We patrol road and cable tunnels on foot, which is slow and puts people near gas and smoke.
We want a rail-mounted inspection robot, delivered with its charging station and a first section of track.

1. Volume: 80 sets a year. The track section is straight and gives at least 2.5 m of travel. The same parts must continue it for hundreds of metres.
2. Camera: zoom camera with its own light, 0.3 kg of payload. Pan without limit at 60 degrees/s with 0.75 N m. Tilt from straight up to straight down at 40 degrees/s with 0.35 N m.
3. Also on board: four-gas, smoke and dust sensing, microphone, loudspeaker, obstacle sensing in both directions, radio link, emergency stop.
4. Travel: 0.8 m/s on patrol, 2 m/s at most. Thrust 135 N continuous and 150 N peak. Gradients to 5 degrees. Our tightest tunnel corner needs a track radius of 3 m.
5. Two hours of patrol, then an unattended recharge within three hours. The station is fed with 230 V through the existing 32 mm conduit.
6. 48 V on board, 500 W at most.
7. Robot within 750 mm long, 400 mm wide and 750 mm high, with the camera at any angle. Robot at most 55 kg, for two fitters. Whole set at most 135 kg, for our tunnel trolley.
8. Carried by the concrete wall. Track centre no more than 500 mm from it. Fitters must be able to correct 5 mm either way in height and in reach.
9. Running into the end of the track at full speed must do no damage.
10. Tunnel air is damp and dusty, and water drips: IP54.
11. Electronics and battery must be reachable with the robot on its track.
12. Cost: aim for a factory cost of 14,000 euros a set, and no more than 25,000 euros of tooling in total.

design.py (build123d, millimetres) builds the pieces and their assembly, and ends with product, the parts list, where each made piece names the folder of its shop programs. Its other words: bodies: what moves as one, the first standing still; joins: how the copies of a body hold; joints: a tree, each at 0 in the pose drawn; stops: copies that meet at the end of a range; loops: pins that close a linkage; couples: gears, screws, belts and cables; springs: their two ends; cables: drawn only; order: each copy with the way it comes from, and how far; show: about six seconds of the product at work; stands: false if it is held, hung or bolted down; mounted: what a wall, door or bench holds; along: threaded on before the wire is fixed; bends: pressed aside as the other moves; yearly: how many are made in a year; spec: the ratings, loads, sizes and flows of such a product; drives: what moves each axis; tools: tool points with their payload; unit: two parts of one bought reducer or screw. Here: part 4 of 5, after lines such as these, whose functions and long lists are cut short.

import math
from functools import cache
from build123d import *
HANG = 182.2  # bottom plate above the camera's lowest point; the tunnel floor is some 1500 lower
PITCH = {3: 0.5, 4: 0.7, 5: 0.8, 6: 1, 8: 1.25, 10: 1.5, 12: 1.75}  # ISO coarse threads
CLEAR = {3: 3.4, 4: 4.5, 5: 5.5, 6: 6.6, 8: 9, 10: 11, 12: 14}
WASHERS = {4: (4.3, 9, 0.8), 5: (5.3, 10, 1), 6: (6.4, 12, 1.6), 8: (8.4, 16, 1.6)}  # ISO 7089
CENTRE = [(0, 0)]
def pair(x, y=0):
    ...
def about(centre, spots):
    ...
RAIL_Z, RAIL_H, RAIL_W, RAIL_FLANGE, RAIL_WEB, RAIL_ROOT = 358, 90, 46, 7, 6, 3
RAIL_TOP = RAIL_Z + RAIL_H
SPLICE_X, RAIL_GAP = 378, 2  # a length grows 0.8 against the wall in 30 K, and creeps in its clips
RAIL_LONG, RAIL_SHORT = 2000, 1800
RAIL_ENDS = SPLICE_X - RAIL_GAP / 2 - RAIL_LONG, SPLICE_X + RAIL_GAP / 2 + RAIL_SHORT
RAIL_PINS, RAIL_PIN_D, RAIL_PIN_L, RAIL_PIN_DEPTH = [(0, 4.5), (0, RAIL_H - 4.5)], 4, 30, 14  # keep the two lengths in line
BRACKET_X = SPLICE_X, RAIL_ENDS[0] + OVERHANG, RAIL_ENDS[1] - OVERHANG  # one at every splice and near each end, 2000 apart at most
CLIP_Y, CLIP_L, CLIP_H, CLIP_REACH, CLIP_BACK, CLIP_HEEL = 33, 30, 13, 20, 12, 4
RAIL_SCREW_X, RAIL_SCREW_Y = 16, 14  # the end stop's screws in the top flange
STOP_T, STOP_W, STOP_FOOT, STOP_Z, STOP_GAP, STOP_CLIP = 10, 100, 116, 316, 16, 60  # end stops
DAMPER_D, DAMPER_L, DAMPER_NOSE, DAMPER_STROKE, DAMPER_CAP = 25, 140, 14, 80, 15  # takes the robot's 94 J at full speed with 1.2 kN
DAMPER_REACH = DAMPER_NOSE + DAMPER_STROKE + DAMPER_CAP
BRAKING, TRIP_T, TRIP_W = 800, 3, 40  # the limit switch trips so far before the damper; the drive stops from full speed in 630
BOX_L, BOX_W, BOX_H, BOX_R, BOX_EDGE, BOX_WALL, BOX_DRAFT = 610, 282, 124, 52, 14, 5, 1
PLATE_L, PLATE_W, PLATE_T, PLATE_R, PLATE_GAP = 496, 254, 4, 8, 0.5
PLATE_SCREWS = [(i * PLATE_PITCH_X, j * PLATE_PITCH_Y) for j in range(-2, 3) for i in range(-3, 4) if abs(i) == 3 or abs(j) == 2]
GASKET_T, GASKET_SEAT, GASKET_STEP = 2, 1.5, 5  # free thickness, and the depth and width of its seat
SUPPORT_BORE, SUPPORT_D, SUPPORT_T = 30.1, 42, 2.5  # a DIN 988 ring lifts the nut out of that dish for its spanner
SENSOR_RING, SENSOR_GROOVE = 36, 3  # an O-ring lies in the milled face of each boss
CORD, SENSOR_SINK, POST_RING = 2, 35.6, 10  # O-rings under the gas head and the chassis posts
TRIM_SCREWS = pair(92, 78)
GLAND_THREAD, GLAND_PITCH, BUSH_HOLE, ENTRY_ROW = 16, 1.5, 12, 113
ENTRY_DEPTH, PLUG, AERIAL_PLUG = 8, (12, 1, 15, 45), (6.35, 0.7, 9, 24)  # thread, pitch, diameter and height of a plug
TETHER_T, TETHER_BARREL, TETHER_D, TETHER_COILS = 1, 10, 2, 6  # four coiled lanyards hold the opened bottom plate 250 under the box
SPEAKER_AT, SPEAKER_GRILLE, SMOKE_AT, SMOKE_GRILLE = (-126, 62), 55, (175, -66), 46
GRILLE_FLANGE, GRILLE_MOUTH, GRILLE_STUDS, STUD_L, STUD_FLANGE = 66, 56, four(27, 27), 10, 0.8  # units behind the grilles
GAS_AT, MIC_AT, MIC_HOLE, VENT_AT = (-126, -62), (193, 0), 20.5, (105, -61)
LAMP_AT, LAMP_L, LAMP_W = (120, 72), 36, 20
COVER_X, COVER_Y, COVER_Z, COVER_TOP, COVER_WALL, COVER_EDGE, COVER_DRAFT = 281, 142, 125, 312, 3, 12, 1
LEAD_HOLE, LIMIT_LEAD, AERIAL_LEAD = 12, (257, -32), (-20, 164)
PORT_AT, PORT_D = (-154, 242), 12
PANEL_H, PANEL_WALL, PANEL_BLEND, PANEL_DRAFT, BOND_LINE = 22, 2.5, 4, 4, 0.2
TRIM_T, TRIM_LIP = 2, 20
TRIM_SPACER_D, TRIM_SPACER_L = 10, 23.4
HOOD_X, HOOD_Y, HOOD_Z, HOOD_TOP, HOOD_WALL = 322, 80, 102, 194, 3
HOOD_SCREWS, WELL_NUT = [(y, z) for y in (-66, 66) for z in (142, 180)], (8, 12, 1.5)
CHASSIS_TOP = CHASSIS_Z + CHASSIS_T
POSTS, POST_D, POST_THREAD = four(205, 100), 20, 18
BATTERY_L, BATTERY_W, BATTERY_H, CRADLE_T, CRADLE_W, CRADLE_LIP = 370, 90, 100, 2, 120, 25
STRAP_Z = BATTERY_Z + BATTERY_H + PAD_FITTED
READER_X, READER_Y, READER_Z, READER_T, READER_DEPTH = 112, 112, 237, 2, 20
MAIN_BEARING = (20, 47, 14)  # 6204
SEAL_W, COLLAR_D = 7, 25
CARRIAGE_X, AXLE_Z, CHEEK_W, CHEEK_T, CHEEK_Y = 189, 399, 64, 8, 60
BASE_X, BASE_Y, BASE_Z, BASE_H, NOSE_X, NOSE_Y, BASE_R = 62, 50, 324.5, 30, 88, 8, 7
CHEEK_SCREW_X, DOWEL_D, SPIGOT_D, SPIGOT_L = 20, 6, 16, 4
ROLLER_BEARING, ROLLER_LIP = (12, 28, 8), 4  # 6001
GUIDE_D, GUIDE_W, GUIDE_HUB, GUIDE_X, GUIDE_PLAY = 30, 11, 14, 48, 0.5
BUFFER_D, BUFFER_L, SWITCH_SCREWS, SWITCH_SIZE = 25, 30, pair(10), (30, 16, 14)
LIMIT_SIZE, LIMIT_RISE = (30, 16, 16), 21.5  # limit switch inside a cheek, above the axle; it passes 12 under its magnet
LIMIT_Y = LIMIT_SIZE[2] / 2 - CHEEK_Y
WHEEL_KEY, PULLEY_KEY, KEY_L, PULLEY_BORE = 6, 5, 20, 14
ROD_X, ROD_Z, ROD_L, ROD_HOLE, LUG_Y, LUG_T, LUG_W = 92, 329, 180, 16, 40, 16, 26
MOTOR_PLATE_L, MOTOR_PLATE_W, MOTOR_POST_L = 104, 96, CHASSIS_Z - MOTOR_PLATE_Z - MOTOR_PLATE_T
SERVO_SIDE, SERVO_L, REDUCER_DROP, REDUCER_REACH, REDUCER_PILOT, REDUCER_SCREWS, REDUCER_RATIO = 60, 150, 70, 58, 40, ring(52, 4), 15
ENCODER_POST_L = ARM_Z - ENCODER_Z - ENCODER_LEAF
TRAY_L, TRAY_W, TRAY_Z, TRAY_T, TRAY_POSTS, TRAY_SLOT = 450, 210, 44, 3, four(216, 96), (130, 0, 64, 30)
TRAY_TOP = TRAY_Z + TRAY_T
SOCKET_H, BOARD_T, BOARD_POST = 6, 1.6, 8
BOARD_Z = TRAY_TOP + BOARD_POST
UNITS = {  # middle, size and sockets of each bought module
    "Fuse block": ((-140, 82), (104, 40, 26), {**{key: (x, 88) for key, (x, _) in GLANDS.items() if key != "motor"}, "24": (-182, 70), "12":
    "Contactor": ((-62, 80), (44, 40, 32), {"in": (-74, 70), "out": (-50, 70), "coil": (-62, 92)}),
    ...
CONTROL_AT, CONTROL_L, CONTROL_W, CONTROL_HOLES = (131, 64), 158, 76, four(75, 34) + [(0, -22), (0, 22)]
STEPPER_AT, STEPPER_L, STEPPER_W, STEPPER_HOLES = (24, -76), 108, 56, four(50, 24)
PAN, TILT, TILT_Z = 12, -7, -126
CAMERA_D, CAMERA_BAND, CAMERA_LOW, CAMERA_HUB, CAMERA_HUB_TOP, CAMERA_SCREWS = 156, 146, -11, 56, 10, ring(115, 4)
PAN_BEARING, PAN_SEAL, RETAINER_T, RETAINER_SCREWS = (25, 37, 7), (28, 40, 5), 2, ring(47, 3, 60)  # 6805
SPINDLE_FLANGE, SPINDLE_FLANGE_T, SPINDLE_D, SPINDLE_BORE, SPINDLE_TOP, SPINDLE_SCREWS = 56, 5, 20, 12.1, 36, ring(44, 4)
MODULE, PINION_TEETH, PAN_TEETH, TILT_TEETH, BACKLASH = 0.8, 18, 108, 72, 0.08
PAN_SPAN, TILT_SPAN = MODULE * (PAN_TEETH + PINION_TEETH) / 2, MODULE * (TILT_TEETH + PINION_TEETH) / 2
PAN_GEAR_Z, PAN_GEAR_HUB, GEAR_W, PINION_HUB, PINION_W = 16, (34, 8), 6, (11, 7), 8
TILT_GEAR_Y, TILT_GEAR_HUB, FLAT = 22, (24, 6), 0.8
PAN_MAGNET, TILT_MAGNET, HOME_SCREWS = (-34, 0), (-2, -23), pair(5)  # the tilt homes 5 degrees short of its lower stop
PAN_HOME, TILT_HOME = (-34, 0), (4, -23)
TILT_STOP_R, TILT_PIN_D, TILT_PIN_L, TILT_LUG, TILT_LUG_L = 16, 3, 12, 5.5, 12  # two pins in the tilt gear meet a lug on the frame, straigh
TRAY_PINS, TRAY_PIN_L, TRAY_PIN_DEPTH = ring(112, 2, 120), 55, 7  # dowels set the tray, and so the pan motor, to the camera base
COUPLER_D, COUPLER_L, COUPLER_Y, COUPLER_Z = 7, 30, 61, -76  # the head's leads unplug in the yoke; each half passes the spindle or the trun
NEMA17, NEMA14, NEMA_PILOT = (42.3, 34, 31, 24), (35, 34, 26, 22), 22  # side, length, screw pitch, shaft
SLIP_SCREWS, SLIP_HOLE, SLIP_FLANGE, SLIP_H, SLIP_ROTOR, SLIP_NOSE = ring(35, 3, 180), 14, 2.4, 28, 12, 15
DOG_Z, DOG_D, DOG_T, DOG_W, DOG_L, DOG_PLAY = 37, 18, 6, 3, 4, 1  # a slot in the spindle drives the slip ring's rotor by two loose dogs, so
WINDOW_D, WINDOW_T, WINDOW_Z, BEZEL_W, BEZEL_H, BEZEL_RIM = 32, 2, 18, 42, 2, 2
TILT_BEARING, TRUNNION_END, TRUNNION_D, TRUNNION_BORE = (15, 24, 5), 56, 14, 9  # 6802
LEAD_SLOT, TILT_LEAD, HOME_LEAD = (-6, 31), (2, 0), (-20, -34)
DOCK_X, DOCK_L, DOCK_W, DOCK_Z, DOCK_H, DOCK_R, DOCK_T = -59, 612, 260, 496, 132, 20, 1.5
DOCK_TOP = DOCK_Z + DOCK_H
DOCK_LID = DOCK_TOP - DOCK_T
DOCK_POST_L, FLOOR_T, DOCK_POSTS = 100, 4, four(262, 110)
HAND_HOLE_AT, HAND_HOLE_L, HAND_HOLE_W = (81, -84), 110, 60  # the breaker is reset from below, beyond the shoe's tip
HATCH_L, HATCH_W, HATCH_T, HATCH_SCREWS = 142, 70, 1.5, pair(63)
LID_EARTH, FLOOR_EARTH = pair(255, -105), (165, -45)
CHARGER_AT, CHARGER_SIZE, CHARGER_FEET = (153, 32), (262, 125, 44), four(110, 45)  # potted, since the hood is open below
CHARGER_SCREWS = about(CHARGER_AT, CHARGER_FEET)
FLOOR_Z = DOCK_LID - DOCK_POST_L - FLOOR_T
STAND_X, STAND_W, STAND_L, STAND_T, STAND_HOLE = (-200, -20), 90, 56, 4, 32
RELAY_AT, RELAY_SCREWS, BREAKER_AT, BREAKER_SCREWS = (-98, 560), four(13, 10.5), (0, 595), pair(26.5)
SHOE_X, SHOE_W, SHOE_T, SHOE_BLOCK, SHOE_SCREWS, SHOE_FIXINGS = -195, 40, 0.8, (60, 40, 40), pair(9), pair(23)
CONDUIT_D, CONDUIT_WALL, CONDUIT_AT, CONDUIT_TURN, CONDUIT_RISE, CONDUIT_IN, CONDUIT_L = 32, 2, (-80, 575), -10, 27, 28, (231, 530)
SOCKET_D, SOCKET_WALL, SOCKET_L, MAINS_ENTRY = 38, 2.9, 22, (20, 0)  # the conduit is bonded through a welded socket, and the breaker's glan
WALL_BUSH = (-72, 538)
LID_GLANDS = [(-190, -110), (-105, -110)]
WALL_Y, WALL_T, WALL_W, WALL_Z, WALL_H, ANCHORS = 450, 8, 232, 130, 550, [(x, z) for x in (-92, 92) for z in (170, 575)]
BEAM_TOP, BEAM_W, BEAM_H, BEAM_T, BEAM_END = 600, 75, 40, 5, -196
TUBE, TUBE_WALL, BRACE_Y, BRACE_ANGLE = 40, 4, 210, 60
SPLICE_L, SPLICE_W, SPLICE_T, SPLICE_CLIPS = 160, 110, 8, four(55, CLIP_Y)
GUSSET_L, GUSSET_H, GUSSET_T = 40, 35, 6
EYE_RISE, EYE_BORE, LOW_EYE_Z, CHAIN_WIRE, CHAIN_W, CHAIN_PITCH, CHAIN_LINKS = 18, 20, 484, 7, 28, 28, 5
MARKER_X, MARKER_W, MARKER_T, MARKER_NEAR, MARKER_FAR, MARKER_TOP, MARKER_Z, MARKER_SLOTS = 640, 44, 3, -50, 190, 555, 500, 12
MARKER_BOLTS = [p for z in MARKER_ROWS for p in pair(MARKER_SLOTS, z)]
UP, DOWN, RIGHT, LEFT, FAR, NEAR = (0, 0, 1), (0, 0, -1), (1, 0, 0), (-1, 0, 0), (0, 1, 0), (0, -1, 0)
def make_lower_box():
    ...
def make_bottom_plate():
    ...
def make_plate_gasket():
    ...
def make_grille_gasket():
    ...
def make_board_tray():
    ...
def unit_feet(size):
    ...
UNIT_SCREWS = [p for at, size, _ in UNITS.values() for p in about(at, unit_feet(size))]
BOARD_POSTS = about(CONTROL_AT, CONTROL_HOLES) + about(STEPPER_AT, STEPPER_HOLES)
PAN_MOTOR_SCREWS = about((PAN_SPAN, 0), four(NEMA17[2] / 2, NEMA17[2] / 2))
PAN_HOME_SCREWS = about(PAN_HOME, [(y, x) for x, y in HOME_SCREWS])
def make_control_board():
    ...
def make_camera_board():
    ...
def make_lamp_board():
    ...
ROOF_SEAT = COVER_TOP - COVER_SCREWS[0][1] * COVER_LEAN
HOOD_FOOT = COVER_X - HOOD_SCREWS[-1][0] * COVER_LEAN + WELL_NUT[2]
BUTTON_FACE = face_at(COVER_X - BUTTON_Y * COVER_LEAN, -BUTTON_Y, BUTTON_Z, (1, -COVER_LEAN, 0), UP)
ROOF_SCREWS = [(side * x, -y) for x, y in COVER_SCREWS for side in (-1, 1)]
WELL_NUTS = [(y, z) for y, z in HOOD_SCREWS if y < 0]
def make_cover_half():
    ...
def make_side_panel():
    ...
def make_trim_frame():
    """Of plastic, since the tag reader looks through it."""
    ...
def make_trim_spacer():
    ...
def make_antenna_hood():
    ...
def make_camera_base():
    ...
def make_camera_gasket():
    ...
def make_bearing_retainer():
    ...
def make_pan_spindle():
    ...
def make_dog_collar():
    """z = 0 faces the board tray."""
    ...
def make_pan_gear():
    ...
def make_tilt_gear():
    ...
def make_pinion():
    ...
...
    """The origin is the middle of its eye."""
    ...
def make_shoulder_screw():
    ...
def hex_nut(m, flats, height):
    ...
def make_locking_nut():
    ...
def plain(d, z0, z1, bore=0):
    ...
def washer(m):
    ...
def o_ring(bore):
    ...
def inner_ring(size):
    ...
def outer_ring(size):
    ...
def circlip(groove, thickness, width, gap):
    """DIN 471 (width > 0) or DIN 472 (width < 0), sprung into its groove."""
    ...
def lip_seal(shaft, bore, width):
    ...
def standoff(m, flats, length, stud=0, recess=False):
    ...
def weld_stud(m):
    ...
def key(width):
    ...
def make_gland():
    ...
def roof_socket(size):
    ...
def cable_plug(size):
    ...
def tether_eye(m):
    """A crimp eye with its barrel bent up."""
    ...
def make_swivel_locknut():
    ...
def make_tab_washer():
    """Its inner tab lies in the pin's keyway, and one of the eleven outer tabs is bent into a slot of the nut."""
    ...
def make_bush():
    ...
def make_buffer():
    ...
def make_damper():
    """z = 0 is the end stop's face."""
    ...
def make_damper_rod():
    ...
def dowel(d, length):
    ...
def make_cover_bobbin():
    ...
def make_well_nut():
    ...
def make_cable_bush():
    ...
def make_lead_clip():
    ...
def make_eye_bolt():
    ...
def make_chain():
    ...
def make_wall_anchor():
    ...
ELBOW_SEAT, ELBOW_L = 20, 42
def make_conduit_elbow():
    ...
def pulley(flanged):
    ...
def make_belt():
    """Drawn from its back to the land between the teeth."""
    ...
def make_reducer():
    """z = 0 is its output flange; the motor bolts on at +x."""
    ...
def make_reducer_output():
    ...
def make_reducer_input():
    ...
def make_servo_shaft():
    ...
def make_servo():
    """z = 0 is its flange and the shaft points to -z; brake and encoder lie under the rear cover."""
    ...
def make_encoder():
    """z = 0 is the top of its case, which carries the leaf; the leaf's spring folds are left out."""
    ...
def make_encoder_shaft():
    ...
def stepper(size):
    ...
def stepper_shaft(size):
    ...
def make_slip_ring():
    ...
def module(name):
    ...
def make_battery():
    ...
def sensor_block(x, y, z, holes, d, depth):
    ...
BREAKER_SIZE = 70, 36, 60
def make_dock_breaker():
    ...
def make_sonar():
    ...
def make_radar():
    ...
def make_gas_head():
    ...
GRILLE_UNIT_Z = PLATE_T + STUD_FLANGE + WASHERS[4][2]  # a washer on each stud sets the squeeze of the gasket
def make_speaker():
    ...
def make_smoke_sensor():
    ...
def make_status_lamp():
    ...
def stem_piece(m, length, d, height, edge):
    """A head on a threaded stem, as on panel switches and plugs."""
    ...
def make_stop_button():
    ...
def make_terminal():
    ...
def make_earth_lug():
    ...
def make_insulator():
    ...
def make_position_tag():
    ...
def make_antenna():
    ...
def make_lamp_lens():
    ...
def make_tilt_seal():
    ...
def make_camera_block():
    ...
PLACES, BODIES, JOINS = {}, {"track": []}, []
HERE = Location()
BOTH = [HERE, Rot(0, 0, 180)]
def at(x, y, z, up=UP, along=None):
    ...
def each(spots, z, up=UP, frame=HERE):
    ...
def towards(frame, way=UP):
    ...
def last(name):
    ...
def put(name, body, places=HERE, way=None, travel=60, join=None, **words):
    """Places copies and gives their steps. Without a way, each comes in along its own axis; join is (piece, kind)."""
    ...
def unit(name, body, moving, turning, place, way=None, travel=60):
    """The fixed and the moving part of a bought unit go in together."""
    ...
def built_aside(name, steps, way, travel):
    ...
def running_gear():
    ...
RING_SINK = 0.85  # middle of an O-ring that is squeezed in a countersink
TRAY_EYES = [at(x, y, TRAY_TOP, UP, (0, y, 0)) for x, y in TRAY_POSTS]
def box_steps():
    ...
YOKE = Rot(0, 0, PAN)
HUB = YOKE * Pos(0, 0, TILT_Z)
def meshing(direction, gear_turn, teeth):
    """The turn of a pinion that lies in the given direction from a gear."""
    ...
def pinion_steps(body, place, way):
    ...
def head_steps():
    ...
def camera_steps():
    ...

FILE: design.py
def tray_steps():
    motor = at(PAN_SPAN, 0, TRAY_TOP, DOWN)
    rotor, collar = motor * Rot(0, 0, -meshing(0, PAN, PAN_TEETH)), YOKE * at(0, 0, DOG_Z + DOG_T, DOWN)
    steps = [*put("Board tray", "chassis", Pos(0, 0, TRAY_Z)), *put("Pan motor", "chassis", motor, UP)]
    steps[-1]["put"] += put("Pan motor shaft", "pan rotor", rotor)[0]["put"]
    steps += [*put("Cap screw M3x6", "chassis", each(PAN_MOTOR_SCREWS, TRAY_Z, DOWN)),
              *pinion_steps("pan rotor", rotor * Pos(0, 0, NEMA17[3] - PINION_HUB[1] - PINION_W), None),
              *put("Cable bush", "chassis", Pos(*HOME_LEAD, TRAY_TOP), join=("Board tray", "press")),
              *put("Home sensor", "chassis", at(*PAN_HOME, TRAY_Z, DOWN, FAR)),
              *put("Cap screw M3x8", "chassis", each(PAN_HOME_SCREWS, TRAY_TOP)),
              *unit("Slip ring", "chassis", "Slip ring rotor", "yoke", Pos(0, 0, TRAY_TOP)),
              *put("Cap screw M3x6", "chassis", each(SLIP_SCREWS, TRAY_TOP + SLIP_FLANGE)),
              *put("Dog collar", "yoke", collar, travel=20),
              *put("Set screw M3x3", "yoke", collar * at(0, -DOG_D / 2, DOG_T / 2, NEAR), travel=6)]
    for name, (middle, _, _) in UNITS.items():
        steps += put(name, "chassis", Pos(*middle, TRAY_TOP))
    return [*steps,
            *put("Cap screw M4x10", "chassis", each(UNIT_SCREWS, TRAY_Z, DOWN)),
            *put("Standoff M3x8", "chassis", each(BOARD_POSTS, TRAY_TOP)),
            *put("Control board", "chassis", Pos(*CONTROL_AT, BOARD_Z)),
            *put("Camera board", "chassis", Pos(*STEPPER_AT, BOARD_Z)),
            *put("Cap screw M3x6", "chassis", each(BOARD_POSTS, BOARD_Z + BOARD_T))]


def plate_steps():
    wheel, weld = YOKE * Pos(0, 0, PAN_GEAR_Z), ("Bottom plate", "weld")
    studs = about(SPEAKER_AT, GRILLE_STUDS) + about(SMOKE_AT, GRILLE_STUDS)
    return [*put("Bottom plate", "chassis"),
            *put("Weld stud", "chassis", each(studs + TRAY_POSTS, PLATE_T), join=weld),
            *put("Washer M4", "chassis", each(studs, PLATE_T + STUD_FLANGE)),
            *put("Grille gasket", "chassis", each([SPEAKER_AT, SMOKE_AT], (PLATE_T + GRILLE_UNIT_Z - GASKET_T) / 2)),
            *put("Loudspeaker", "chassis", Pos(*SPEAKER_AT, GRILLE_UNIT_Z)),
            *put("Smoke sensor", "chassis", Pos(*SMOKE_AT, GRILLE_UNIT_Z)),
            *put("Nut M4", "chassis", each(studs, GRILLE_UNIT_Z + 3)),
            *put("O-ring 30", "chassis", at(*GAS_AT, RING_SINK, DOWN)),
            *put("Gas head", "chassis", at(*GAS_AT, 0, DOWN)),
            *put("Panel nut M30", "chassis", Pos(*GAS_AT, PLATE_T)),
            *put("Microphone", "chassis", at(*MIC_AT, 0, DOWN)),
            *put("Panel nut M20", "chassis", Pos(*MIC_AT, PLATE_T)),
            *put("Vent plug", "chassis", at(*VENT_AT, 0, DOWN)),
            *put("Status lamp", "chassis", Pos(*LAMP_AT, 0), join=("Bottom plate", "glue")),
            *put("Standoff M4x40", "chassis", each(TRAY_POSTS, PLATE_T)),
            *built_aside("camera", camera_steps(), DOWN, 60),
            *put("Standoff M5x40", "chassis", each(CAMERA_SCREWS, PLATE_T)),
            *put("Pan gear", "yoke", wheel),
            *put("Magnet", "yoke", wheel * Pos(*PAN_MAGNET, PAN_GEAR_HUB[1] + GEAR_W - 3), join=("Pan gear", "glue")),
            *put("Set screw M4x8", "yoke", wheel * at(SPINDLE_D / 2 - FLAT + 8, 0, PAN_GEAR_HUB[1] / 2, RIGHT), travel=10),
            *built_aside("tray", tray_steps(), UP, 40),
            *put("Cap screw M5x12", "chassis", each(CAMERA_SCREWS, TRAY_TOP)),
            *put("Tray tether eye", "chassis", TRAY_EYES),
            *put("Cap screw M4x10", "chassis", each(TRAY_POSTS, TRAY_TOP + TETHER_T)),
            # The slip ring's leads now hang out of the yoke's open arms; the head is plugged to them, its loops are laid, and it is clamped in.
            *put("Lead coupler", "yoke", each([(0, -COUPLER_Y), (0, COUPLER_Y)], COUPLER_Z, UP, YOKE), DOWN, 100),
            *built_aside("head", head_steps(), DOWN, 110),
            *put("Cap gasket", "yoke", [HUB * turn * Pos(0, 0, -(CAP_SLIT + GASKET_T) / 2) for turn in BOTH], DOWN),
            *put("Yoke cap", "yoke", [HUB * turn for turn in BOTH], DOWN),
            *put("Washer M4", "yoke", each(CAP_INSERTS, -CAP_SEAT, DOWN, HUB)),
            *put("Cap screw M4x16", "yoke", each(CAP_INSERTS, -CAP_SEAT - WASHERS[4][2], DOWN, HUB)),
            *put("Plate gasket", "chassis", Pos(0, 0, PLATE_T - (GASKET_T - GASKET_SEAT) / 2), travel=200)]


def cover_steps(name, turn, button):
    """A half of the cover, its panel and the trim are bonded into one side."""
    out, skin, front = towards(turn, NEAR), turn * Plane.XZ.offset(COVER_Y + BOND_LINE).location, turn * Plane.XZ.offset(COVER_Y + BOND_LINE + PANEL_H).location
    nuts = [turn * at(side * (HOOD_FOOT - WELL_NUT[2]), y, z, (side, 0, 0)) for y, z in WELL_NUTS for side in (-1, 1)]
    steps = [*put("Cover half", "chassis", turn),
             *put("Well nut", "chassis", nuts, join=("Cover half", "press")),
             *put(button, "chassis", turn * BUTTON_FACE.location),
             *put("Panel nut M16", "chassis", turn * BUTTON_FACE.location * at(0, 0, -COVER_WALL, DOWN)),
             *put("Side panel", "chassis", skin, join=("Cover half", "glue")),
             *put("Trim spacer", "chassis", each(TRIM_SCREWS, -TRIM_SPACER_L, UP, front)),
             *put("Trim frame", "chassis", front, join=("Side panel", "glue")),
             *put("Service plug", "chassis", front * Pos(*PORT_AT, TRIM_T), join=("Trim frame", "press"))]
    return [*put("Thin nut M4", "chassis", each(ROOF_SCREWS, CHASSIS_TOP, UP, turn), travel=20),
            *put("Cover bobbin", "chassis", each(ROOF_SCREWS, CHASSIS_TOP + THIN_NUT, UP, turn), travel=20),
            *built_aside(name, steps, out, 200),
            *put("Trim screw", "chassis", each(TRIM_SCREWS, TRIM_T, UP, front)),
            *put("Button screw M4x6", "chassis", each(ROOF_SCREWS, ROOF_SEAT + 0.04, UP, turn))]


def hood_steps(name, turn):
    steps = [*put("Antenna hood", "chassis", turn),
             *put("Antenna", "chassis", turn * at(HOOD_X - HOOD_WALL, 0, AERIAL_LEAD[1], LEFT), join=("Antenna hood", "glue"))]
    return [*built_aside(name, steps, towards(turn, RIGHT), 60),
            *put("Cap screw M4x16", "chassis", [turn * at(HOOD_FOOT + 4, y, z, RIGHT) for y, z in HOOD_SCREWS])]


def robot_steps():
    gear_steps = running_gear()
    return [*box_steps(),
            *built_aside("running gear", gear_steps, UP, 200),
            *put("Cap screw M8x20", "chassis", each(POSTS, CHASSIS_TOP), travel=25),
            *built_aside("bottom plate", plate_steps(), DOWN, 120),
            *put("Plate screw", "chassis", each(PLATE_SCREWS, 0, DOWN)),
            *cover_steps("near cover", BOTH[0], "Power switch"), *cover_steps("far cover", BOTH[1], "Stop button"),
            *hood_steps("right hood", BOTH[0]), *hood_steps("left hood", BOTH[1])]


def clip_steps(x, thickness, screw_name, slotted=False):
    steps = []
    for turn in BOTH:
        steps += put("Rail clip", "track", Pos(x, 0, RAIL_TOP) * turn * Pos(0, CLIP_Y, 0), towards(turn, FAR), 20)
    if slotted:
        steps += put("Washer M8", "track", each(clip_holes(x), RAIL_TOP + thickness), travel=25)
    return steps + put(screw_name, "track", each(clip_holes(x), RAIL_TOP + thickness + slotted * WASHERS[8][2]), travel=25)


def bracket_steps(x):
    rise, run = math.sin(math.radians(BRACE_ANGLE)), math.cos(math.radians(BRACE_ANGLE))
    frame = [*put("Wall plate", "track", Pos(x, 0, 0) * Plane.XZ.offset(-WALL_Y).location),
             *put("Bracket beam", "track", at(x, 0, BEAM_TOP, DOWN, FAR), NEAR, join=("Wall plate", "weld")),
             *put("Bracket brace", "track", at(x, WALL_FACE, BEAM_WEB - BRACE_L * rise, (0, -run, rise), (0, rise, run)), (0, -0.6, -0.8), 100, ("Wall plate", "weld")),
             *put("Bracket hanger", "track", Pos(x, 0, RAIL_TOP + SPLICE_T), DOWN, join=("Bracket beam", "weld")),
             *put("Weld nut", "track", at(x, TUBE_WALL - TUBE / 2, LOW_EYE_Z, FAR), join=("Bracket hanger", "weld"), path=[[0, 5, 0], [0, 0, -60]]),
             *put("Splice plate", "track", Pos(x, 0, RAIL_TOP), DOWN, join=("Bracket hanger", "weld"))]
    JOINS.append([last("Bracket brace"), last("Bracket beam"), "weld"])
    for turn in BOTH:
        frame += put("Bracket gusset", "track", Pos(x, 0, RAIL_TOP + SPLICE_T) * turn * at(TUBE / 2, GUSSET_T / 2, 0, NEAR), towards(turn, RIGHT), join=("Bracket hanger", "weld"))
        JOINS.append([last("Bracket gusset"), last("Splice plate"), "weld"])
    low, high = Vector(x, *LOW_EYE), Vector(x, *HIGH_EYE)
    slope = (high - low).normalized()
    return [*frame,
            *put("Wall anchor", "track", [at(x + across, WALL_FACE, z, NEAR) for across, z in ANCHORS], travel=100),
            *put("Eye bolt", "track", [at(x, -TUBE / 2, LOW_EYE_Z, NEAR, UP), at(x, HIGH_EYE[0], BEAM_WEB, DOWN, FAR)], travel=20),
            *put("Nut M8", "track", Pos(x, HIGH_EYE[0], BEAM_TOP)),
            *put("Stay chain", "track", at(*(low + slope * EYE_BORE / 2), tuple(slope), RIGHT), join=("Eye bolt", "linked"), in_place="threaded")]  # its end links are screw links


def marker_steps():
    strip_face, tag = -MARKER_T + MARKER_NEAR, at(MARKER_X, MARKER_FAR, READER_Z, NEAR)
    return [*put("Marker post", "track", Pos(MARKER_X, 0, RAIL_TOP)),
            *clip_steps(MARKER_X, MARKER_T, "Cap screw M8x16"),
            *put("Marker strip", "track", Pos(MARKER_X, 0, 0), UP, 340),
            *put("Button screw M5x12", "track", [at(MARKER_X + x, strip_face, z, NEAR) for x, z in MARKER_BOLTS]),
            *put("Nut M5", "track", [at(MARKER_X + x, MARKER_NEAR + MARKER_T, z, FAR) for x, z in MARKER_BOLTS], path=[[0, 10, 0], [60, 0, 0]]),
            *put("Position tag", "track", tag),
            *put("Button screw M5x8", "track", each(pair(MARKER_SLOTS), -MARKER_T, DOWN, tag))]


DOCK = Pos(DOCK_X, 0, 0)
INLET = at(DOCK_X - DOCK_L / 2, *CONDUIT_AT) * Rot(0, 0, CONDUIT_TURN)
CONDUIT = INLET * at(CONDUIT_IN, 0, 0, LEFT, FAR)
ELBOW = CONDUIT * at(0, 0, CONDUIT_L[0] + ELBOW_SEAT, DOWN) * Rot(0, 0, CONDUIT_RISE)


def dock_steps():
    steps, roots = [], [p for shoe in SHOES for p in about(shoe, SHOE_SCREWS)]
    for x in STAND_X:
        steps += [*put("Dock stand", "track", Pos(DOCK_X + x, 0, RAIL_TOP)), *clip_steps(DOCK_X + x - STAND_HOLE, STAND_T, "Cap screw M8x16")]
    floor = [*put("Dock floor", "track", DOCK * Pos(0, 0, FLOOR_Z)),
             *put("Cable bush", "track", each(FLOOR_LEADS, FLOOR_Z + FLOOR_T, UP, DOCK), join=("Dock floor", "press")),
             *put("Charger", "track", DOCK * Pos(*CHARGER_AT, FLOOR_Z + FLOOR_T)),
             *put("Cap screw M4x10", "track", each(CHARGER_SCREWS, FLOOR_Z, DOWN, DOCK)),
             *put("Earth lug", "track", DOCK * at(*FLOOR_EARTH, FLOOR_Z, DOWN)),
             *put("Button screw M6x12", "track", DOCK * at(*FLOOR_EARTH, FLOOR_Z - LUG_PALM, DOWN)),
             *put("Nut M6", "track", DOCK * Pos(*FLOOR_EARTH, FLOOR_Z + FLOOR_T)),
             *put("Shoe block", "track", each(SHOES, SHOE_Z, UP, DOCK), DOWN),
             *put("Cap screw M4x12", "track", each(SHOE_BLOCK_SCREWS, FLOOR_Z + FLOOR_T, UP, DOCK)),
             *put("Contact shoe", "track", each(SHOES, SHOE_Z, UP, DOCK), DOWN),
             *put("Washer M4", "track", each(roots, SHOE_Z - SHOE_T, DOWN, DOCK)),
             *put("Cap screw M4x10", "track", each(roots, SHOE_Z - SHOE_T - WASHERS[4][2], DOWN, DOCK))]
    wall = DOCK * at(0, DOCK_T - DOCK_W / 2, 0, FAR) * Rot(0, 0, 180)
    fittings = (("Dock relay", RELAY_AT, RELAY_SCREWS, "Button screw M4x8"), ("Dock breaker", BREAKER_AT, BREAKER_SCREWS, "Breaker screw"))
    hood = [*put("Dock front", "track", DOCK),
            *put("Dock back", "track", DOCK * BOTH[1], FAR, join=("Dock front", "weld")),
            *put("Dock lid", "track", DOCK * Pos(0, 0, DOCK_LID), join=("Dock front", "weld"))]
    JOINS.append(["Dock lid-1", "Dock back-1", "weld"])
    hood += [*put("Conduit socket", "track", INLET * at(DOCK_T / math.cos(math.radians(CONDUIT_TURN)), 0, 0, RIGHT, FAR), RIGHT, 10, ("Dock front", "weld")),
             *put("Cable bush", "track", DOCK * at(-DOCK_L / 2, *WALL_BUSH, LEFT), join=("Dock front", "press")),
             *put("Lid stud", "track", each(DOCK_POSTS, DOCK_LID, DOWN, DOCK) + each(LID_EARTH, DOCK_TOP, UP, DOCK), join=("Dock lid", "weld")),
             *put("Standoff M6x100", "track", each(DOCK_POSTS, DOCK_LID, DOWN, DOCK)),
             *put("Earth lug", "track", [DOCK * at(x, y, DOCK_TOP + STUD_FLANGE, UP, (x, 0, 0)) for x, y in LID_EARTH]),
             *put("Nut M6", "track", each(LID_EARTH, DOCK_TOP + STUD_FLANGE + LUG_PALM, UP, DOCK)),
             *put("Cable bush", "track", each(LID_GLANDS, DOCK_TOP, UP, DOCK), join=("Dock lid", "press"))]
    for name, (x, z), screws, screw_name in fittings:
        hood += [*put(name, "track", wall * Pos(-x, z, 0)), *put(screw_name, "track", each(about((-x, z), screws), -DOCK_T, DOWN, wall))]
    hood += put("Gland", "track", wall * Pos(-BREAKER_AT[0], BREAKER_AT[1], BREAKER_SIZE[2]) * Pos(*MAINS_ENTRY, 0))
    JOINS.append(["Short conduit-1", "Conduit socket-1", "glue"])
    pipe = [*put("Conduit elbow", "track", ELBOW),
            *put("Short conduit", "track", CONDUIT, towards(ELBOW), join=("Conduit elbow", "glue")),
            *put("Long conduit", "track", ELBOW * at(ELBOW_SEAT, 0, 0, RIGHT), join=("Conduit elbow", "glue"))]
    return [*steps,
            *built_aside("dock floor", floor, UP, 60),
            *put("Button screw M6x16", "track", each(STAND_SCREWS, FLOOR_Z + FLOOR_T, UP, DOCK)),
            *put("Nut M6", "track", each(STAND_SCREWS, FLOOR_Z - STAND_T, DOWN, DOCK), path=[[0, 0, -10], [90, 0, 0]]),
            *built_aside("dock hood", hood, UP, 150),
            *put("Button screw M6x12", "track", each(DOCK_POSTS, FLOOR_Z, DOWN, DOCK)),
            *put("Dock hatch", "track", DOCK * at(*HAND_HOLE_AT, FLOOR_Z, DOWN), travel=5),
            *put("Thumb screw", "track", each(about(HAND_HOLE_AT, HATCH_SCREWS), FLOOR_Z - HATCH_T, DOWN, DOCK), travel=8),
            *built_aside("conduit", pipe, towards(CONDUIT), 60)]


STOP_X = RAIL_ENDS[0] - STOP_GAP, RAIL_ENDS[1] + STOP_GAP
BUFFER_X = CARRIAGE_X + BASE_X + BUFFER_L
TRAVEL = [STOP_X[0] + DAMPER_REACH + BUFFER_X, STOP_X[1] - DAMPER_REACH - BUFFER_X]
STOPS = {"left": Pos(STOP_X[0], 0, RAIL_TOP) * BOTH[1], "right": Pos(STOP_X[1], 0, RAIL_TOP)}

def stop_steps(end):
    frame = STOPS[end]
    axis, trip = frame * at(0, *DAMPER_AT, LEFT), frame * Pos(-STOP_GAP - TRIP_BACK, 0, 0)
    stop = [*put("End stop", "track", frame),
            *unit("Damper", "track", "Damper rod", f"{end} damper", axis, travel=DAMPER_L),
            *put("Damper nut", "track", [axis, axis * at(0, 0, -STOP_T, DOWN)], travel=DAMPER_L)]
    holder = [*put("Magnet holder", "track", trip),
              *put("Stop magnet", "track", trip * at(0, LIMIT_Y, 0, DOWN), travel=20),
              *put("Nut M6", "track", trip * Pos(0, LIMIT_Y, TRIP_T))]
    return [*built_aside(f"{end} stop", stop, towards(frame, RIGHT), DAMPER_L),
            *clip_steps((frame * Pos(-STOP_CLIP, 0, 0)).position.X, STOP_T, "Cap screw M8x20"),
            *put("Cap screw M6x16", "track", each(rail_screws(-STOP_GAP - RAIL_SCREW_X), STOP_T, UP, frame)),
            *built_aside(f"{end} trip", holder, UP, 40),
            *put("Cap screw M6x10", "track", each(rail_screws(0), TRIP_T, UP, trip))]


def rail_steps():
    long, clips = Pos(SPLICE_X - RAIL_GAP / 2, 0, RAIL_Z) * BOTH[1], sorted(x + along for x in BRACKET_X for along, y in SPLICE_CLIPS if y > 0)
    clamped = lambda xs: [step for x in xs for step in clip_steps(x, SPLICE_T, "Cap screw M8x20", True)]
    return [*put("Long rail", "track", long, DOWN),
            *clamped(x for x in clips if x < SPLICE_X),
            *put("Rail pin", "track", each(RAIL_PINS, -RAIL_PIN_DEPTH, UP, long * RAIL_BUTT.location), travel=20, join=("Long rail", "press")),
            *put("Short rail", "track", Pos(SPLICE_X + RAIL_GAP / 2, 0, RAIL_Z), path=[[20, 0, 0], [0, 0, -100]]),
            *clamped(x for x in clips if x > SPLICE_X)]


TRACK_STEPS = [*[step for x in BRACKET_X for step in bracket_steps(x)],
               *rail_steps(),
               *marker_steps(),
               *dock_steps()]
ROBOT_STEPS, LEFT_STOP, RIGHT_STOP = built_aside("robot", robot_steps(), LEFT, RAIL_LONG), stop_steps("left"), stop_steps("right")
ORDER = [*TRACK_STEPS, *RIGHT_STOP, *ROBOT_STEPS, *LEFT_STOP]  # the right stop goes on before the robot, which could roll off there


def fit(name, piece):
    return [Pos(0, 0, HANG) * place * piece for place in PLACES[name]]


if __name__ == "__main__":
    assembly = Compound(children=[
        *fit("Wall plate", make_wall_plate()),  # Wall plate
        *fit("Bracket beam", make_bracket_beam()),  # Bracket beam
        *fit("Bracket brace", make_bracket_brace()),  # Bracket brace
        *fit("Bracket hanger", make_bracket_hanger()),  # Bracket hanger
        *fit("Weld nut", hex_nut(8, 14, 6.5)),  # Weld nut
        *fit("Splice plate", make_splice_plate()),  # Splice plate
        *fit("Bracket gusset", make_bracket_gusset()),  # Bracket gusset
        *fit("Wall anchor", make_wall_anchor()),  # Wall anchor
        *fit("Eye bolt", make_eye_bolt()),  # Eye bolt
        *fit("Nut M8", hex_nut(8, *NUTS[8])),  # Nut M8
        *fit("Stay chain", make_chain()),  # Stay chain
        *fit("Long rail", make_long_rail()),  # Long rail
        *fit("Rail clip", make_rail_clip()),  # Rail clip
        *fit("Washer M8", washer(8)),  # Washer M8
        *fit("Rail pin", dowel(RAIL_PIN_D, RAIL_PIN_L)),  # Rail pin
        *fit("Cap screw M8x20", screw("ISO4762 M8x20")),  # Cap screw M8x20
        *fit("Short rail", make_short_rail()),  # Short rail
        *fit("Cap screw M6x16", screw("ISO4762 M6x16")),  # Cap screw M6x16
        *fit("Marker post", make_marker_post()),  # Marker post
        *fit("Cap screw M8x16", screw("ISO4762 M8x16")),  # Cap screw M8x16
        *fit("Marker strip", make_marker_strip()),  # Marker strip
        *fit("Button screw M5x12", screw("ISO7380 M5x12")),  # Button screw M5x12
        *fit("Nut M5", hex_nut(5, *NUTS[5])),  # Nut M5
        *fit("Position tag", make_position_tag()),  # Position tag
        *fit("Button screw M5x8", screw("ISO7380 M5x8")),  # Button screw M5x8
        *fit("Dock stand", make_dock_stand()),  # Dock stand
        *fit("Dock floor", make_dock_floor()),  # Dock floor
        *fit("Cable bush", make_cable_bush()),  # Cable bush
        *fit("Charger", sensor_block(*CHARGER_SIZE, CHARGER_FEET, 4, 10)),  # Charger
        *fit("Cap screw M4x10", screw("ISO4762 M4x10")),  # Cap screw M4x10
        *fit("Earth lug", make_earth_lug()),  # Earth lug
        *fit("Button screw M6x12", screw("ISO7380 M6x12")),  # Button screw M6x12
        *fit("Nut M6", hex_nut(6, *NUTS[6])),  # Nut M6
        *fit("Shoe block", make_shoe_block()),  # Shoe block
        *fit("Cap screw M4x12", screw("ISO4762 M4x12")),  # Cap screw M4x12
        *fit("Contact shoe", make_contact_shoe()),  # Contact shoe
        *fit("Washer M4", washer(4)),  # Washer M4
        *fit("Dock front", make_dock_front()),  # Dock front
        *fit("Dock back", make_dock_back()),  # Dock back
        *fit("Dock lid", make_dock_lid()),  # Dock lid
        *fit("Conduit socket", make_conduit_socket()),  # Conduit socket
        *fit("Dock hatch", make_dock_hatch()),  # Dock hatch
        *fit("Thumb screw", stem_piece(4, 6, 16, 3.5, 0.4)),  # Thumb screw
        *fit("Lid stud", weld_stud(6)),  # Lid stud
        *fit("Standoff M6x100", standoff(6, 10, DOCK_POST_L, recess=True)),  # Standoff M6x100
        *fit("Dock relay", sensor_block(40, 34, 40, RELAY_SCREWS, 4, 10)),  # Dock relay
        *fit("Button screw M4x8", screw("ISO7380 M4x8")),  # Button screw M4x8
        *fit("Dock breaker", make_dock_breaker()),  # Dock breaker
        *fit("Breaker screw", screw("ISO7380 M6x8")),  # Breaker screw
        *fit("Conduit elbow", make_conduit_elbow()),  # Conduit elbow
        *fit("Short conduit", make_short_conduit()),  # Short conduit
        *fit("Long conduit", make_long_conduit()),  # Long conduit
        *fit("Button screw M6x16", screw("ISO7380 M6x16")),  # Button screw M6x16
        *fit("Drive arm", make_drive_arm()),  # Drive arm
        *fit("Pivot bush", make_bush()),  # Pivot bush
        *fit("Chassis plate", make_chassis_plate()),  # Chassis plate
        *fit("Gland", make_gland()),  # Gland
        *fit("Pivot post", make_pivot_post()),  # Pivot post
        *fit("End washer", make_end_washer()),  # End washer
        *fit("Countersunk screw M8x20", screw("ISO10642 M8x20")),  # Countersunk screw M8x20
        *fit("Bearing housing", make_bearing_housing()),  # Bearing housing
        *fit("Bearing 6204 outer ring", outer_ring(MAIN_BEARING)),  # Bearing 6204 outer ring
        *fit("Bearing 6204 inner ring", inner_ring(MAIN_BEARING)),  # Bearing 6204 inner ring
        *fit("Outer spacer", make_outer_spacer()),  # Outer spacer
        *fit("Inner spacer", make_inner_spacer()),  # Inner spacer
        *fit("Bore circlip 47", circlip(49.5, 1.75, -4.4, 7)),  # Bore circlip 47
        *fit("Wheel seal", lip_seal(COLLAR_D, MAIN_BEARING[1], SEAL_W)),  # Wheel seal
        *fit("Wheel shaft", make_wheel_shaft()),  # Wheel shaft
        *fit("Shaft circlip 20", circlip(19, 1.2, 2.6, 3.6)),  # Shaft circlip 20
        *fit("Wheel core", make_wheel_core()),  # Wheel core
        *fit("Wheel tread", make_wheel_tread()),  # Wheel tread
        *fit("Cap screw M5x20", screw("ISO4762 M5x20")),  # Cap screw M5x20
        *fit("Wheel key", key(WHEEL_KEY)),  # Wheel key
        *fit("Counter block", make_counter_block()),  # Counter block
        *fit("Tie rod", make_tie_rod()),  # Tie rod
        *fit("Shoulder screw", make_shoulder_screw()),  # Shoulder screw
        *fit("Spring seat", make_spring_seat()),  # Spring seat
        *fit("Preload spring", make_preload_spring()),  # Preload spring
        *fit("Adjusting nut", make_locking_nut()),  # Adjusting nut
        *fit("Insulator", make_insulator()),  # Insulator
        *fit("Ring terminal", make_terminal()),  # Ring terminal
        *fit("Electrode", make_electrode()),  # Electrode
        *fit("Carriage base", make_carriage_base()),  # Carriage base
        *fit("Swivel pin", make_swivel_pin()),  # Swivel pin
        *fit("Guide roller hub", plain(13, 0, GUIDE_HUB, 8)),  # Guide roller hub
        *fit("Guide roller", plain(GUIDE_D, (GUIDE_HUB - GUIDE_W) / 2, (GUIDE_HUB + GUIDE_W) / 2, 13.1)),  # Guide roller
        *fit("Cap screw M8x55", screw("ISO4762 M8x55")),  # Cap screw M8x55
        *fit("Catch plate", make_catch_plate()),  # Catch plate
        *fit("Cap screw M8x35", screw("ISO4762 M8x35")),  # Cap screw M8x35
        *fit("Buffer", make_buffer()),  # Buffer
        *fit("Proximity switch", sensor_block(*SWITCH_SIZE, SWITCH_SCREWS, CLEAR[3], SWITCH_SIZE[2])),  # Proximity switch
        *fit("Cap screw M3x20", screw("ISO4762 M3x20")),  # Cap screw M3x20
        *fit("Roller core", make_roller_core()),  # Roller core
        *fit("Roller tread", make_roller_tread()),  # Roller tread
        *fit("Bearing 6001 outer ring", outer_ring(ROLLER_BEARING)),  # Bearing 6001 outer ring
        *fit("Bearing 6001 inner ring", inner_ring(ROLLER_BEARING)),  # Bearing 6001 inner ring
        *fit("Bore circlip 28", circlip(29.4, 1.2, -2.9, 5)),  # Bore circlip 28
        *fit("Roller axle", make_roller_axle()),  # Roller axle
        *fit("Shaft circlip 12", circlip(11.5, 1, 1.8, 2)),  # Shaft circlip 12
        *fit("Hanger cheek", make_hanger_cheek()),  # Hanger cheek
        *fit("Limit switch", sensor_block(*LIMIT_SIZE, SWITCH_SCREWS, CLEAR[3], LIMIT_SIZE[2])),  # Limit switch
        *fit("Axle screw", screw("ISO7380 M8x20")),  # Axle screw
        *fit("Dowel", dowel(DOWEL_D, 16)),  # Dowel
        *fit("Cap screw M5x16", screw("ISO4762 M5x16")),  # Cap screw M5x16
        *fit("Tab washer", make_tab_washer()),  # Tab washer
        *fit("Swivel locknut", make_swivel_locknut()),  # Swivel locknut
        *fit("Pulley key", key(PULLEY_KEY)),  # Pulley key
        *fit("Pulley", pulley(True)),  # Pulley
        *fit("Motor pulley", pulley(False)),  # Motor pulley
        *fit("Set screw M5x10", screw("ISO4026 M5x10")),  # Set screw M5x10
        *fit("Reducer", make_reducer()),  # Reducer
        *fit("Reducer output", make_reducer_output()),  # Reducer output
        *fit("Reducer input", make_reducer_input()),  # Reducer input
        *fit("Servo motor", make_servo()),  # Servo motor
        *fit("Servo shaft", make_servo_shaft()),  # Servo shaft
        *fit("Motor plate", make_motor_plate()),  # Motor plate
        *fit("Countersunk screw M5x16", screw("ISO10642 M5x16")),  # Countersunk screw M5x16
        *fit("Washer M6", washer(6)),  # Washer M6
        *fit("Motor standoff", standoff(6, 10, MOTOR_POST_L, 8)),  # Motor standoff
        *fit("Hex screw M6x20", hex_screw(6, 20)),  # Hex screw M6x20
        *fit("Jack lug", make_jack_lug()),  # Jack lug
        *fit("Cap screw M4x25", screw("ISO4762 M4x25")),  # Cap screw M4x25
        *fit("Belt", make_belt()),  # Belt
        *fit("Encoder", make_encoder()),  # Encoder
        *fit("Encoder shaft", make_encoder_shaft()),  # Encoder shaft
        *fit("Cap screw M3x8", screw("ISO4762 M3x8")),  # Cap screw M3x8
        *fit("Standoff M4x30", standoff(4, 7, ENCODER_POST_L, 6)),  # Standoff M4x30
        *fit("Reader bracket", make_reader_bracket()),  # Reader bracket
        *fit("Tag reader", sensor_block(70, 36, READER_DEPTH, pair(25), 4, 10)),  # Tag reader
        *fit("Nut M3", hex_nut(3, *NUTS[3])),  # Nut M3
        *fit("Lower box", make_lower_box()),  # Lower box
        *fit("Roof socket", roof_socket(PLUG)),  # Roof socket
        *fit("Cable plug", cable_plug(PLUG)),  # Cable plug
        *fit("Aerial socket", roof_socket(AERIAL_PLUG)),  # Aerial socket
        *fit("Aerial plug", cable_plug(AERIAL_PLUG)),  # Aerial plug
        *fit("Box tether eye", tether_eye(8)),  # Box tether eye
        *fit("Tray tether eye", tether_eye(4)),  # Tray tether eye
        *fit("O-ring 30", o_ring(30)),  # O-ring 30
        *fit("O-ring 36", o_ring(SENSOR_RING)),  # O-ring 36
        *fit("Sonar", make_sonar()),  # Sonar
        *fit("Support ring", plain(SUPPORT_D, 0, SUPPORT_T, SUPPORT_BORE)),  # Support ring
        *fit("Panel nut M30", hex_nut(30, 36, 5)),  # Panel nut M30
        *fit("Radar", make_radar()),  # Radar
        *fit("Battery cradle", make_battery_cradle()),  # Battery cradle
        *fit("Standoff M5x110", standoff(5, 8, STRAP_Z - BOX_H - CRADLE_T, 8)),  # Standoff M5x110
        *fit("Battery pad", make_battery_pad()),  # Battery pad
        *fit("Battery", make_battery()),  # Battery
        *fit("Battery strap", make_battery_strap()),  # Battery strap
        *fit("Battery stop", make_battery_stop()),  # Battery stop
        *fit("Washer M5", washer(5)),  # Washer M5
        *fit("Cap screw M5x10", screw("ISO4762 M5x10")),  # Cap screw M5x10
        *fit("Cap screw M5x12", screw("ISO4762 M5x12")),  # Cap screw M5x12
        *fit("O-ring 10", o_ring(POST_RING)),  # O-ring 10
        *fit("Chassis post", make_chassis_post()),  # Chassis post
        *fit("Bottom plate", make_bottom_plate()),  # Bottom plate
        *fit("Weld stud", weld_stud(4)),  # Weld stud
        *fit("Grille gasket", make_grille_gasket()),  # Grille gasket
        *fit("Loudspeaker", make_speaker()),  # Loudspeaker
        *fit("Smoke sensor", make_smoke_sensor()),  # Smoke sensor
        *fit("Nut M4", hex_nut(4, *NUTS[4])),  # Nut M4
        *fit("Gas head", make_gas_head()),  # Gas head
        *fit("Microphone", stem_piece(20, 24, 24, 2, 1)),  # Microphone
        *fit("Panel nut M20", hex_nut(20, 26, 5)),  # Panel nut M20
        *fit("Vent plug", stem_piece(12, 10, 17, 6, 2)),  # Vent plug
        *fit("Status lamp", make_status_lamp()),  # Status lamp
        *fit("Standoff M4x40", standoff(4, 7, TRAY_Z - PLATE_T, recess=True)),  # Standoff M4x40
        *fit("Yoke", make_yoke()),  # Yoke
        *fit("Insert M4", plain(5, -6, 0, 4)),  # Insert M4
        *fit("Insert M4x8", plain(5, -8, 0, 4)),  # Insert M4x8
        *fit("Pan spindle", make_pan_spindle()),  # Pan spindle
        *fit("Countersunk screw M4x12", screw("ISO10642 M4x12")),  # Countersunk screw M4x12
        *fit("Camera frame", make_camera_frame()),  # Camera frame
        *fit("Home sensor", sensor_block(18, 8, 12, HOME_SCREWS, 3, 8)),  # Home sensor
        *fit("Camera block", make_camera_block()),  # Camera block
        *fit("Cap screw M3x6", screw("ISO4762 M3x6")),  # Cap screw M3x6
        *fit("Tilt motor", stepper(NEMA14)),  # Tilt motor
        *fit("Tilt motor shaft", stepper_shaft(NEMA14)),  # Tilt motor shaft
        *fit("Button screw M3x5", screw("ISO7380 M3x5")),  # Button screw M3x5
        *fit("Pinion", make_pinion()),  # Pinion
        *fit("Set screw M3x3", screw("ISO4026 M3x3")),  # Set screw M3x3
        *fit("Tilt gear", make_tilt_gear()),  # Tilt gear
        *fit("Magnet", plain(6, 0, 3)),  # Magnet
        *fit("Head front", make_head_front()),  # Head front
        *fit("Window", plain(WINDOW_D, 0, WINDOW_T)),  # Window
        *fit("Lamp board", make_lamp_board()),  # Lamp board
        *fit("Lamp sink", make_lamp_sink()),  # Lamp sink
        *fit("Lamp lens", make_lamp_lens()),  # Lamp lens
        *fit("Tilt lug", standoff(3, TILT_LUG, TILT_LUG_L, 6)),  # Tilt lug
        *fit("Tilt pin", dowel(TILT_PIN_D, TILT_PIN_L)),  # Tilt pin
        *fit("Tilt seal", make_tilt_seal()),  # Tilt seal
        *fit("Head body", make_head_body()),  # Head body
        *fit("Bearing 6802 outer ring", outer_ring(TILT_BEARING)),  # Bearing 6802 outer ring
        *fit("Bearing 6802 inner ring", inner_ring(TILT_BEARING)),  # Bearing 6802 inner ring
        *fit("Trunnion", make_trunnion()),  # Trunnion
        *fit("Set screw M3x6", screw("ISO4026 M3x6")),  # Set screw M3x6
        *fit("Head gasket", make_head_gasket()),  # Head gasket
        *fit("Yoke cap", make_yoke_cap()),  # Yoke cap
        *fit("Cap gasket", make_cap_gasket()),  # Cap gasket
        *fit("Lead coupler", plain(COUPLER_D, 0, COUPLER_L)),  # Lead coupler
        *fit("Lead clip", make_lead_clip()),  # Lead clip
        *fit("Cap screw M3x12", screw("ISO4762 M3x12")),  # Cap screw M3x12
        *fit("Camera base", make_camera_base()),  # Camera base
        *fit("Tray pin", dowel(DOWEL_D, TRAY_PIN_L)),  # Tray pin
        *fit("Pan seal", lip_seal(*PAN_SEAL)),  # Pan seal
        *fit("Bearing 6805 outer ring", outer_ring(PAN_BEARING)),  # Bearing 6805 outer ring
        *fit("Bearing 6805 inner ring", inner_ring(PAN_BEARING)),  # Bearing 6805 inner ring
        *fit("Bearing retainer", make_bearing_retainer()),  # Bearing retainer
        *fit("Shaft circlip 25", circlip(23.9, 1.2, 3, 4)),  # Shaft circlip 25
        *fit("Camera gasket", make_camera_gasket()),  # Camera gasket
        *fit("Standoff M5x40", standoff(5, 8, TRAY_Z - PLATE_T, 10)),  # Standoff M5x40
        *fit("Pan gear", make_pan_gear()),  # Pan gear
        *fit("Set screw M4x8", screw("ISO4026 M4x8")),  # Set screw M4x8
        *fit("Board tray", make_board_tray()),  # Board tray
        *fit("Pan motor", stepper(NEMA17)),  # Pan motor
        *fit("Pan motor shaft", stepper_shaft(NEMA17)),  # Pan motor shaft
        *fit("Slip ring", make_slip_ring()),  # Slip ring
        *fit("Slip ring rotor", plain(SLIP_ROTOR, -SLIP_NOSE, 11.9)),  # Slip ring rotor
        *fit("Fuse block", module("Fuse block")),  # Fuse block
        *fit("Contactor", module("Contactor")),  # Contactor
        *fit("Converter 24 V", module("Converter 24 V")),  # Converter 24 V
        *fit("Converter 12 V", module("Converter 12 V")),  # Converter 12 V
        *fit("Computer", module("Computer")),  # Computer
        *fit("Radio bridge", module("Radio bridge")),  # Radio bridge
        *fit("Network switch", module("Network switch")),  # Network switch
        *fit("Servo driver", module("Servo driver")),  # Servo driver
        *fit("Standoff M3x8", standoff(3, 5.5, BOARD_POST, 6)),  # Standoff M3x8
        *fit("Control board", make_control_board()),  # Control board
        *fit("Camera board", make_camera_board()),  # Camera board
        *fit("Dog collar", make_dog_collar()),  # Dog collar
        *fit("Plate gasket", make_plate_gasket()),  # Plate gasket
        *fit("Plate screw", screw("ISO10642 M4x10")),  # Plate screw
        *fit("Cover half", make_cover_half()),  # Cover half
        *fit("Well nut", make_well_nut()),  # Well nut
        *fit("Power switch", stem_piece(16, 28, 18, 2, 1)),  # Power switch
        *fit("Panel nut M16", hex_nut(16, 19, 4)),  # Panel nut M16
        *fit("Side panel", make_side_panel()),  # Side panel
        *fit("Trim spacer", make_trim_spacer()),  # Trim spacer
        *fit("Trim frame", make_trim_frame()),  # Trim frame
        *fit("Service plug", stem_piece(PORT_D, 8, 15.5, 1.5, 0.5)),  # Service plug
        *fit("Thin nut M4", hex_nut(4, NUTS[4][0], THIN_NUT)),  # Thin nut M4
        *fit("Cover bobbin", make_cover_bobbin()),  # Cover bobbin
        *fit("Trim screw", screw("ISO7380 M4x30")),  # Trim screw
        *fit("Button screw M4x6", screw("ISO7380 M4x6")),  # Button screw M4x6
        *fit("Stop button", make_stop_button()),  # Stop button
        *fit("Antenna hood", make_antenna_hood()),  # Antenna hood
        *fit("Antenna", make_antenna()),  # Antenna
        *fit("Cap screw M4x16", screw("ISO4762 M4x16")),  # Cap screw M4x16
        *fit("End stop", make_end_stop()),  # End stop
        *fit("Damper", make_damper()),  # Damper
        *fit("Damper rod", make_damper_rod()),  # Damper rod
        *fit("Damper nut", hex_nut(DAMPER_D, 32, 8)),  # Damper nut
        *fit("Magnet holder", make_magnet_holder()),  # Magnet holder
        *fit("Cap screw M6x10", screw("ISO4762 M6x10")),  # Cap screw M6x10
        *fit("Stop magnet", stem_piece(6, 12, 32, 7, 0.5)),  # Stop magnet
    ])


# ---- The product

YELLOW, GREY, WHITE, BLACK, DARK = "#e8c800 paint", "#a9a79b paint", "#e6e0cf paint", "black paint", "#34373a paint"
BAR, SHEET, STEEL, SHAFT_STEEL = "aluminium 6061-T6", "aluminium 5052-H32", "mild steel S235", "steel C45"
MADE = {
    ("aluminium A356", YELLOW): ["Lower box"],
    ("aluminium A356", WHITE): ["Head body"],
    (SHEET, YELLOW): ["Bottom plate"],
    (SHEET, BLACK): ["Dock floor", "Dock hatch"],
    (SHEET, "aluminium"): ["Board tray", "Battery cradle", "Battery strap", "Battery stop", "Reader bracket", "Camera frame", "Bearing retainer"],
    (BAR, "aluminium"): ["Chassis plate", "Chassis post", "Bearing housing", "Outer spacer", "Motor plate", "Trim spacer", "Roller core", "Camera base", "Pan spindle",
                         "Dog collar", "Pan gear", "Tilt gear", "Lamp sink", "Spring seat"],
    ("aluminium 6063-T6", DARK): ["Rail clip"],
    (BAR, BLACK): ["Carriage base", "Drive arm", "Counter block", "Wheel core"],
    ("aluminium 6063-T6", "#70777b paint"): ["Long rail", "Short rail"],
    (STEEL, YELLOW): ["Hanger cheek", "Conduit socket"],
    (STEEL, DARK): ["Wall plate", "Bracket beam", "Bracket brace", "Bracket hanger", "Splice plate", "Bracket gusset", "End stop", "Magnet holder", "Dock stand"],
    (STEEL, "zinc steel"): ["Catch plate", "Jack lug", "Marker post", "Marker strip"],
    ("steel DC01", YELLOW): ["Dock front", "Dock back", "Dock lid"],
    (SHAFT_STEEL, "nickel"): ["Wheel shaft", "Swivel pin", "Roller axle", "Pivot post", "Inner spacer", "End washer"],
    ("stainless steel 303", "stainless steel"): ["Trunnion"],
    ("spring steel", "zinc steel"): ["Preload spring"],
    ("brass C360", "brass"): ["Pinion"],
    ("brass C360", "nickel"): ["Electrode"],
    ("phosphor bronze", "bronze"): ["Contact shoe"],
    ("PA12", GREY): ["Antenna hood"],
    ("PA12", WHITE): ["Yoke", "Yoke cap", "Head front"],
    ("ABS", GREY): ["Cover half", "Trim frame"],
    ("ABS", YELLOW): ["Side panel"],
    ("PVC", "#e3dac0 plastic"): ["Short conduit", "Long conduit"],
    ("acetal (POM)", "black plastic"): ["Shoe block"],
    ("rubber NBR", "#8a4a32 plastic"): ["Wheel tread", "Roller tread"],
    ("rubber EPDM", "black rubber"): ["Plate gasket", "Camera gasket", "Grille gasket"],
    ("foam", "black rubber"): ["Battery pad", "Cap gasket"],
    ("silicone", "#e6e0cf plastic"): ["Head gasket"],
    ("FR4", "green plastic"): ["Control board", "Camera board", "Lamp board"]}


def thread(male, m, z0, z1, spots=CENTRE, pitch=None, on=HERE):
    point = lambda x, y, z: [round(v, 3) for v in (on * Pos(x, y, z)).position]
    return [{"male": male, "d": m, "pitch": pitch or PITCH[m], "from": point(x, y, z0), "to": point(x, y, z1)} for x, y in spots]


def bought(name, material, finish, grams, threads=None, **words):
    return {"bought": name, "material": material, "finish": finish, "grams": grams, **({"threads": threads} if threads else {}), **words}


def bought_standoff(m, flats, length, stud, grams):
    top = thread(False, m, length, length - min(3 * m, length - 2))
    name = f"male-female hexagon standoff M{m} x {length:g} + {stud}" if stud else f"hexagon standoff M{m} x {length:g}"
    return bought(f"{name}, {flats} across flats", "brass", "nickel", grams, top + (thread(True, m, 0, -stud) if stud else thread(False, m, 0, 4 * m)))


def bought_circlip(name, grams):
    return bought(name, "spring steel", "blackened steel", grams, flexible=True)


def bought_module(key, name, grams, finish="aluminium"):
    return {key: bought(name, "aluminium", finish, grams, thread(False, 4, 0, 8, unit_feet(UNITS[key][1])))}


STANDARDS = {"Cap": "ISO4762", "Button": "ISO7380", "Countersunk": "ISO10642", "Set": "ISO4026", "Hex": "ISO4017"}
REDUCER_NAME = f"planetary reducer {REDUCER_RATIO}:1, right-angle, 60 frame, 40 N m, keyed 14 in and out, IP65"
SERVO_NAME = "brushless servo motor 48 V 400 W, 1.27 N m, 3.8 N m peak, 4000 rpm at most, rotor 0.7 kg cm2, with 24 V spring brake and encoder, IP65"
PAN_MOTOR, TILT_MOTOR = "hybrid stepper motor with plug, 42 frame, 34 long, 1 A, 0.26 N m", "hybrid stepper motor with plug, 35 frame, 34 long, 1 A, 0.18 N m"
GUIDE_NAME, ENCODER_NAME = "polyurethane-coated ball bearing roller 8 x 30 x 11, inner ring 14 wide", "incremental rotary encoder 50 mm, 1024 lines, 24 V, hollow shaft 14, with spring leaf, IP65"
SLIP_NAME = "capsule slip ring 22 mm, 18 ways of 2 A, for 100 Mbit Ethernet"
DAMPER_NAME = "hydraulic shock absorber with return spring, M25 x 1.5, stroke 80, 120 J, 2.5 m/s"
BOUGHT = {
    **{name: {"bought": f"{STANDARDS[name.split()[0]]} {name.split()[2]}"} for name in PLACES if " screw M" in name},
    **{name: {"bought": f"BEARING {name.split()[1]}"} for name in PLACES if name.endswith("er ring")},
    "Axle screw": {"bought": "ISO7380 M8x20", "finish": "blackened steel"},
    "Plate screw": {"bought": "ISO10642 M4x10", "finish": "dark grey paint"},
    "Trim screw": {"bought": "ISO7380 M4x30", "finish": "blackened steel"},
    "Breaker screw": {"bought": "ISO7380 M6x8", "finish": "blackened steel"},
    **{f"Nut M{m}": {"bought": f"ISO4032 M{m}"} for m in NUTS if f"Nut M{m}" in PLACES}, "Thin nut M4": {"bought": "ISO4035 M4"}, "Adjusting nut": {"bought": "ISO7040 M10"},
    **{f"Washer M{m}": {"bought": f"ISO7089 M{m}"} for m in WASHERS}, **{f"O-ring {bore}": {"bought": f"ORING {bore}x{CORD}"} for bore in (POST_RING, 30, SENSOR_RING)},
    "Dowel": {"bought": "ISO2338 6x16"}, "Rail pin": {"bought": "ISO2338 4x30"}, "Tray pin": {"bought": "ISO2338 6x55"}, "Tilt pin": {"bought": "ISO2338 3x12"},
    "Gland": {"bought": "GLAND M16"}, "Magnet": {"bought": "MAGNET 6x3"},
    "Insert M4x8": {"bought": "INSERT M4x8"}, "Insert M4": {"bought": "INSERT M4x6"},
    "Bore circlip 47": bought_circlip("bore circlip DIN 472 47 x 1.75, groove 49.5 x 1.85", 6.5),
    "Bore circlip 28": bought_circlip("bore circlip DIN 472 28 x 1.2, groove 29.4 x 1.3", 1.8),
    "Shaft circlip 25": bought_circlip("shaft circlip DIN 471 25 x 1.2, groove 23.9 x 1.3", 1.9),
    "Shaft circlip 20": bought_circlip("shaft circlip DIN 471 20 x 1.2, groove 19 x 1.3", 1.3),
    "Shaft circlip 12": bought_circlip("shaft circlip DIN 471 12 x 1, groove 11.5 x 1.1", 0.5),
    "Standoff M3x8": bought_standoff(3, 5.5, BOARD_POST, 6, 1.8),
    "Standoff M4x40": bought_standoff(4, 7, TRAY_Z - PLATE_T, 0, 12),
    "Standoff M4x30": bought_standoff(4, 7, ENCODER_POST_L, 6, 11),
    "Motor standoff": bought_standoff(6, 10, MOTOR_POST_L, 8, 27),
    "Tie rod": bought(f"swing bolt DIN 444 B, M10 x {ROD_L}", "steel", "zinc steel", 125, thread(True, 10, ROD_L - 32, ROD_L, on=Plane.XZ.location)),
    "Shoulder screw": bought("shoulder screw 10 x 12, M8", "steel", "blackened steel", 22, thread(True, 8, 0, -13)),
    "Standoff M5x40": bought_standoff(5, 8, TRAY_Z - PLATE_T, 10, 18),
    "Standoff M5x110": bought_standoff(5, 8, STRAP_Z - BOX_H - CRADLE_T, 8, 50),
    "Standoff M6x100": bought_standoff(6, 10, DOCK_POST_L, 0, 65),
    "Weld stud": bought("weld stud M4 x 10, ISO 13918 PT, aluminium AlMg3", SHEET, "aluminium", 0.4, thread(True, 4, STUD_FLANGE, STUD_L)),
    "Lid stud": bought("weld stud M6 x 10, ISO 13918 PT, steel 4.8", STEEL, "bright steel", 2.2, thread(True, 6, STUD_FLANGE, STUD_L)),
    "Weld nut": bought("hexagon weld nut M8, DIN 929", STEEL, "bright steel", 5.5, thread(False, 8, 0, 6.5)),
    "Thumb screw": bought("flat knurled thumb screw DIN 653, M4 x 6", "steel", "blackened steel", 6, thread(True, 4, 0, -6)),
    "Stop magnet": bought("ferrite pot magnet 32 x 7, stud M6 x 12", "steel", "zinc steel", 32, thread(True, 6, 0, -12)),
    "Damper": bought(DAMPER_NAME, "steel", "blackened steel", 380, thread(True, DAMPER_D, DAMPER_NOSE, DAMPER_NOSE - DAMPER_L, pitch=1.5)),
    "Damper rod": bought(DAMPER_NAME, "steel", "bright steel", 70),
    "Damper nut": bought("lock nut M25 x 1.5, 32 across flats", "steel", "blackened steel", 25, thread(False, DAMPER_D, 0, 8, pitch=1.5)),
    "Earth lug": bought("bare ring terminal 6 mm2, M6", "copper", "tin", 2.1),
    **{name: bought(f"{kind} panel socket with tail and sealing ring, for M16 x 1.5, IP67", "brass", "nickel", 18,
                    thread(True, GLAND_THREAD, 0, -ENTRY_DEPTH, pitch=GLAND_PITCH) + thread(True, size[0], 4, 14, pitch=size[1]))
       for name, kind, size in (("Roof socket", "M12", PLUG), ("Aerial socket", "SMA", AERIAL_PLUG))},
    "Cable plug": bought("M12 cable plug, IP67", "PA6", "black plastic", 12, thread(False, PLUG[0], 5, 14, pitch=PLUG[1])),
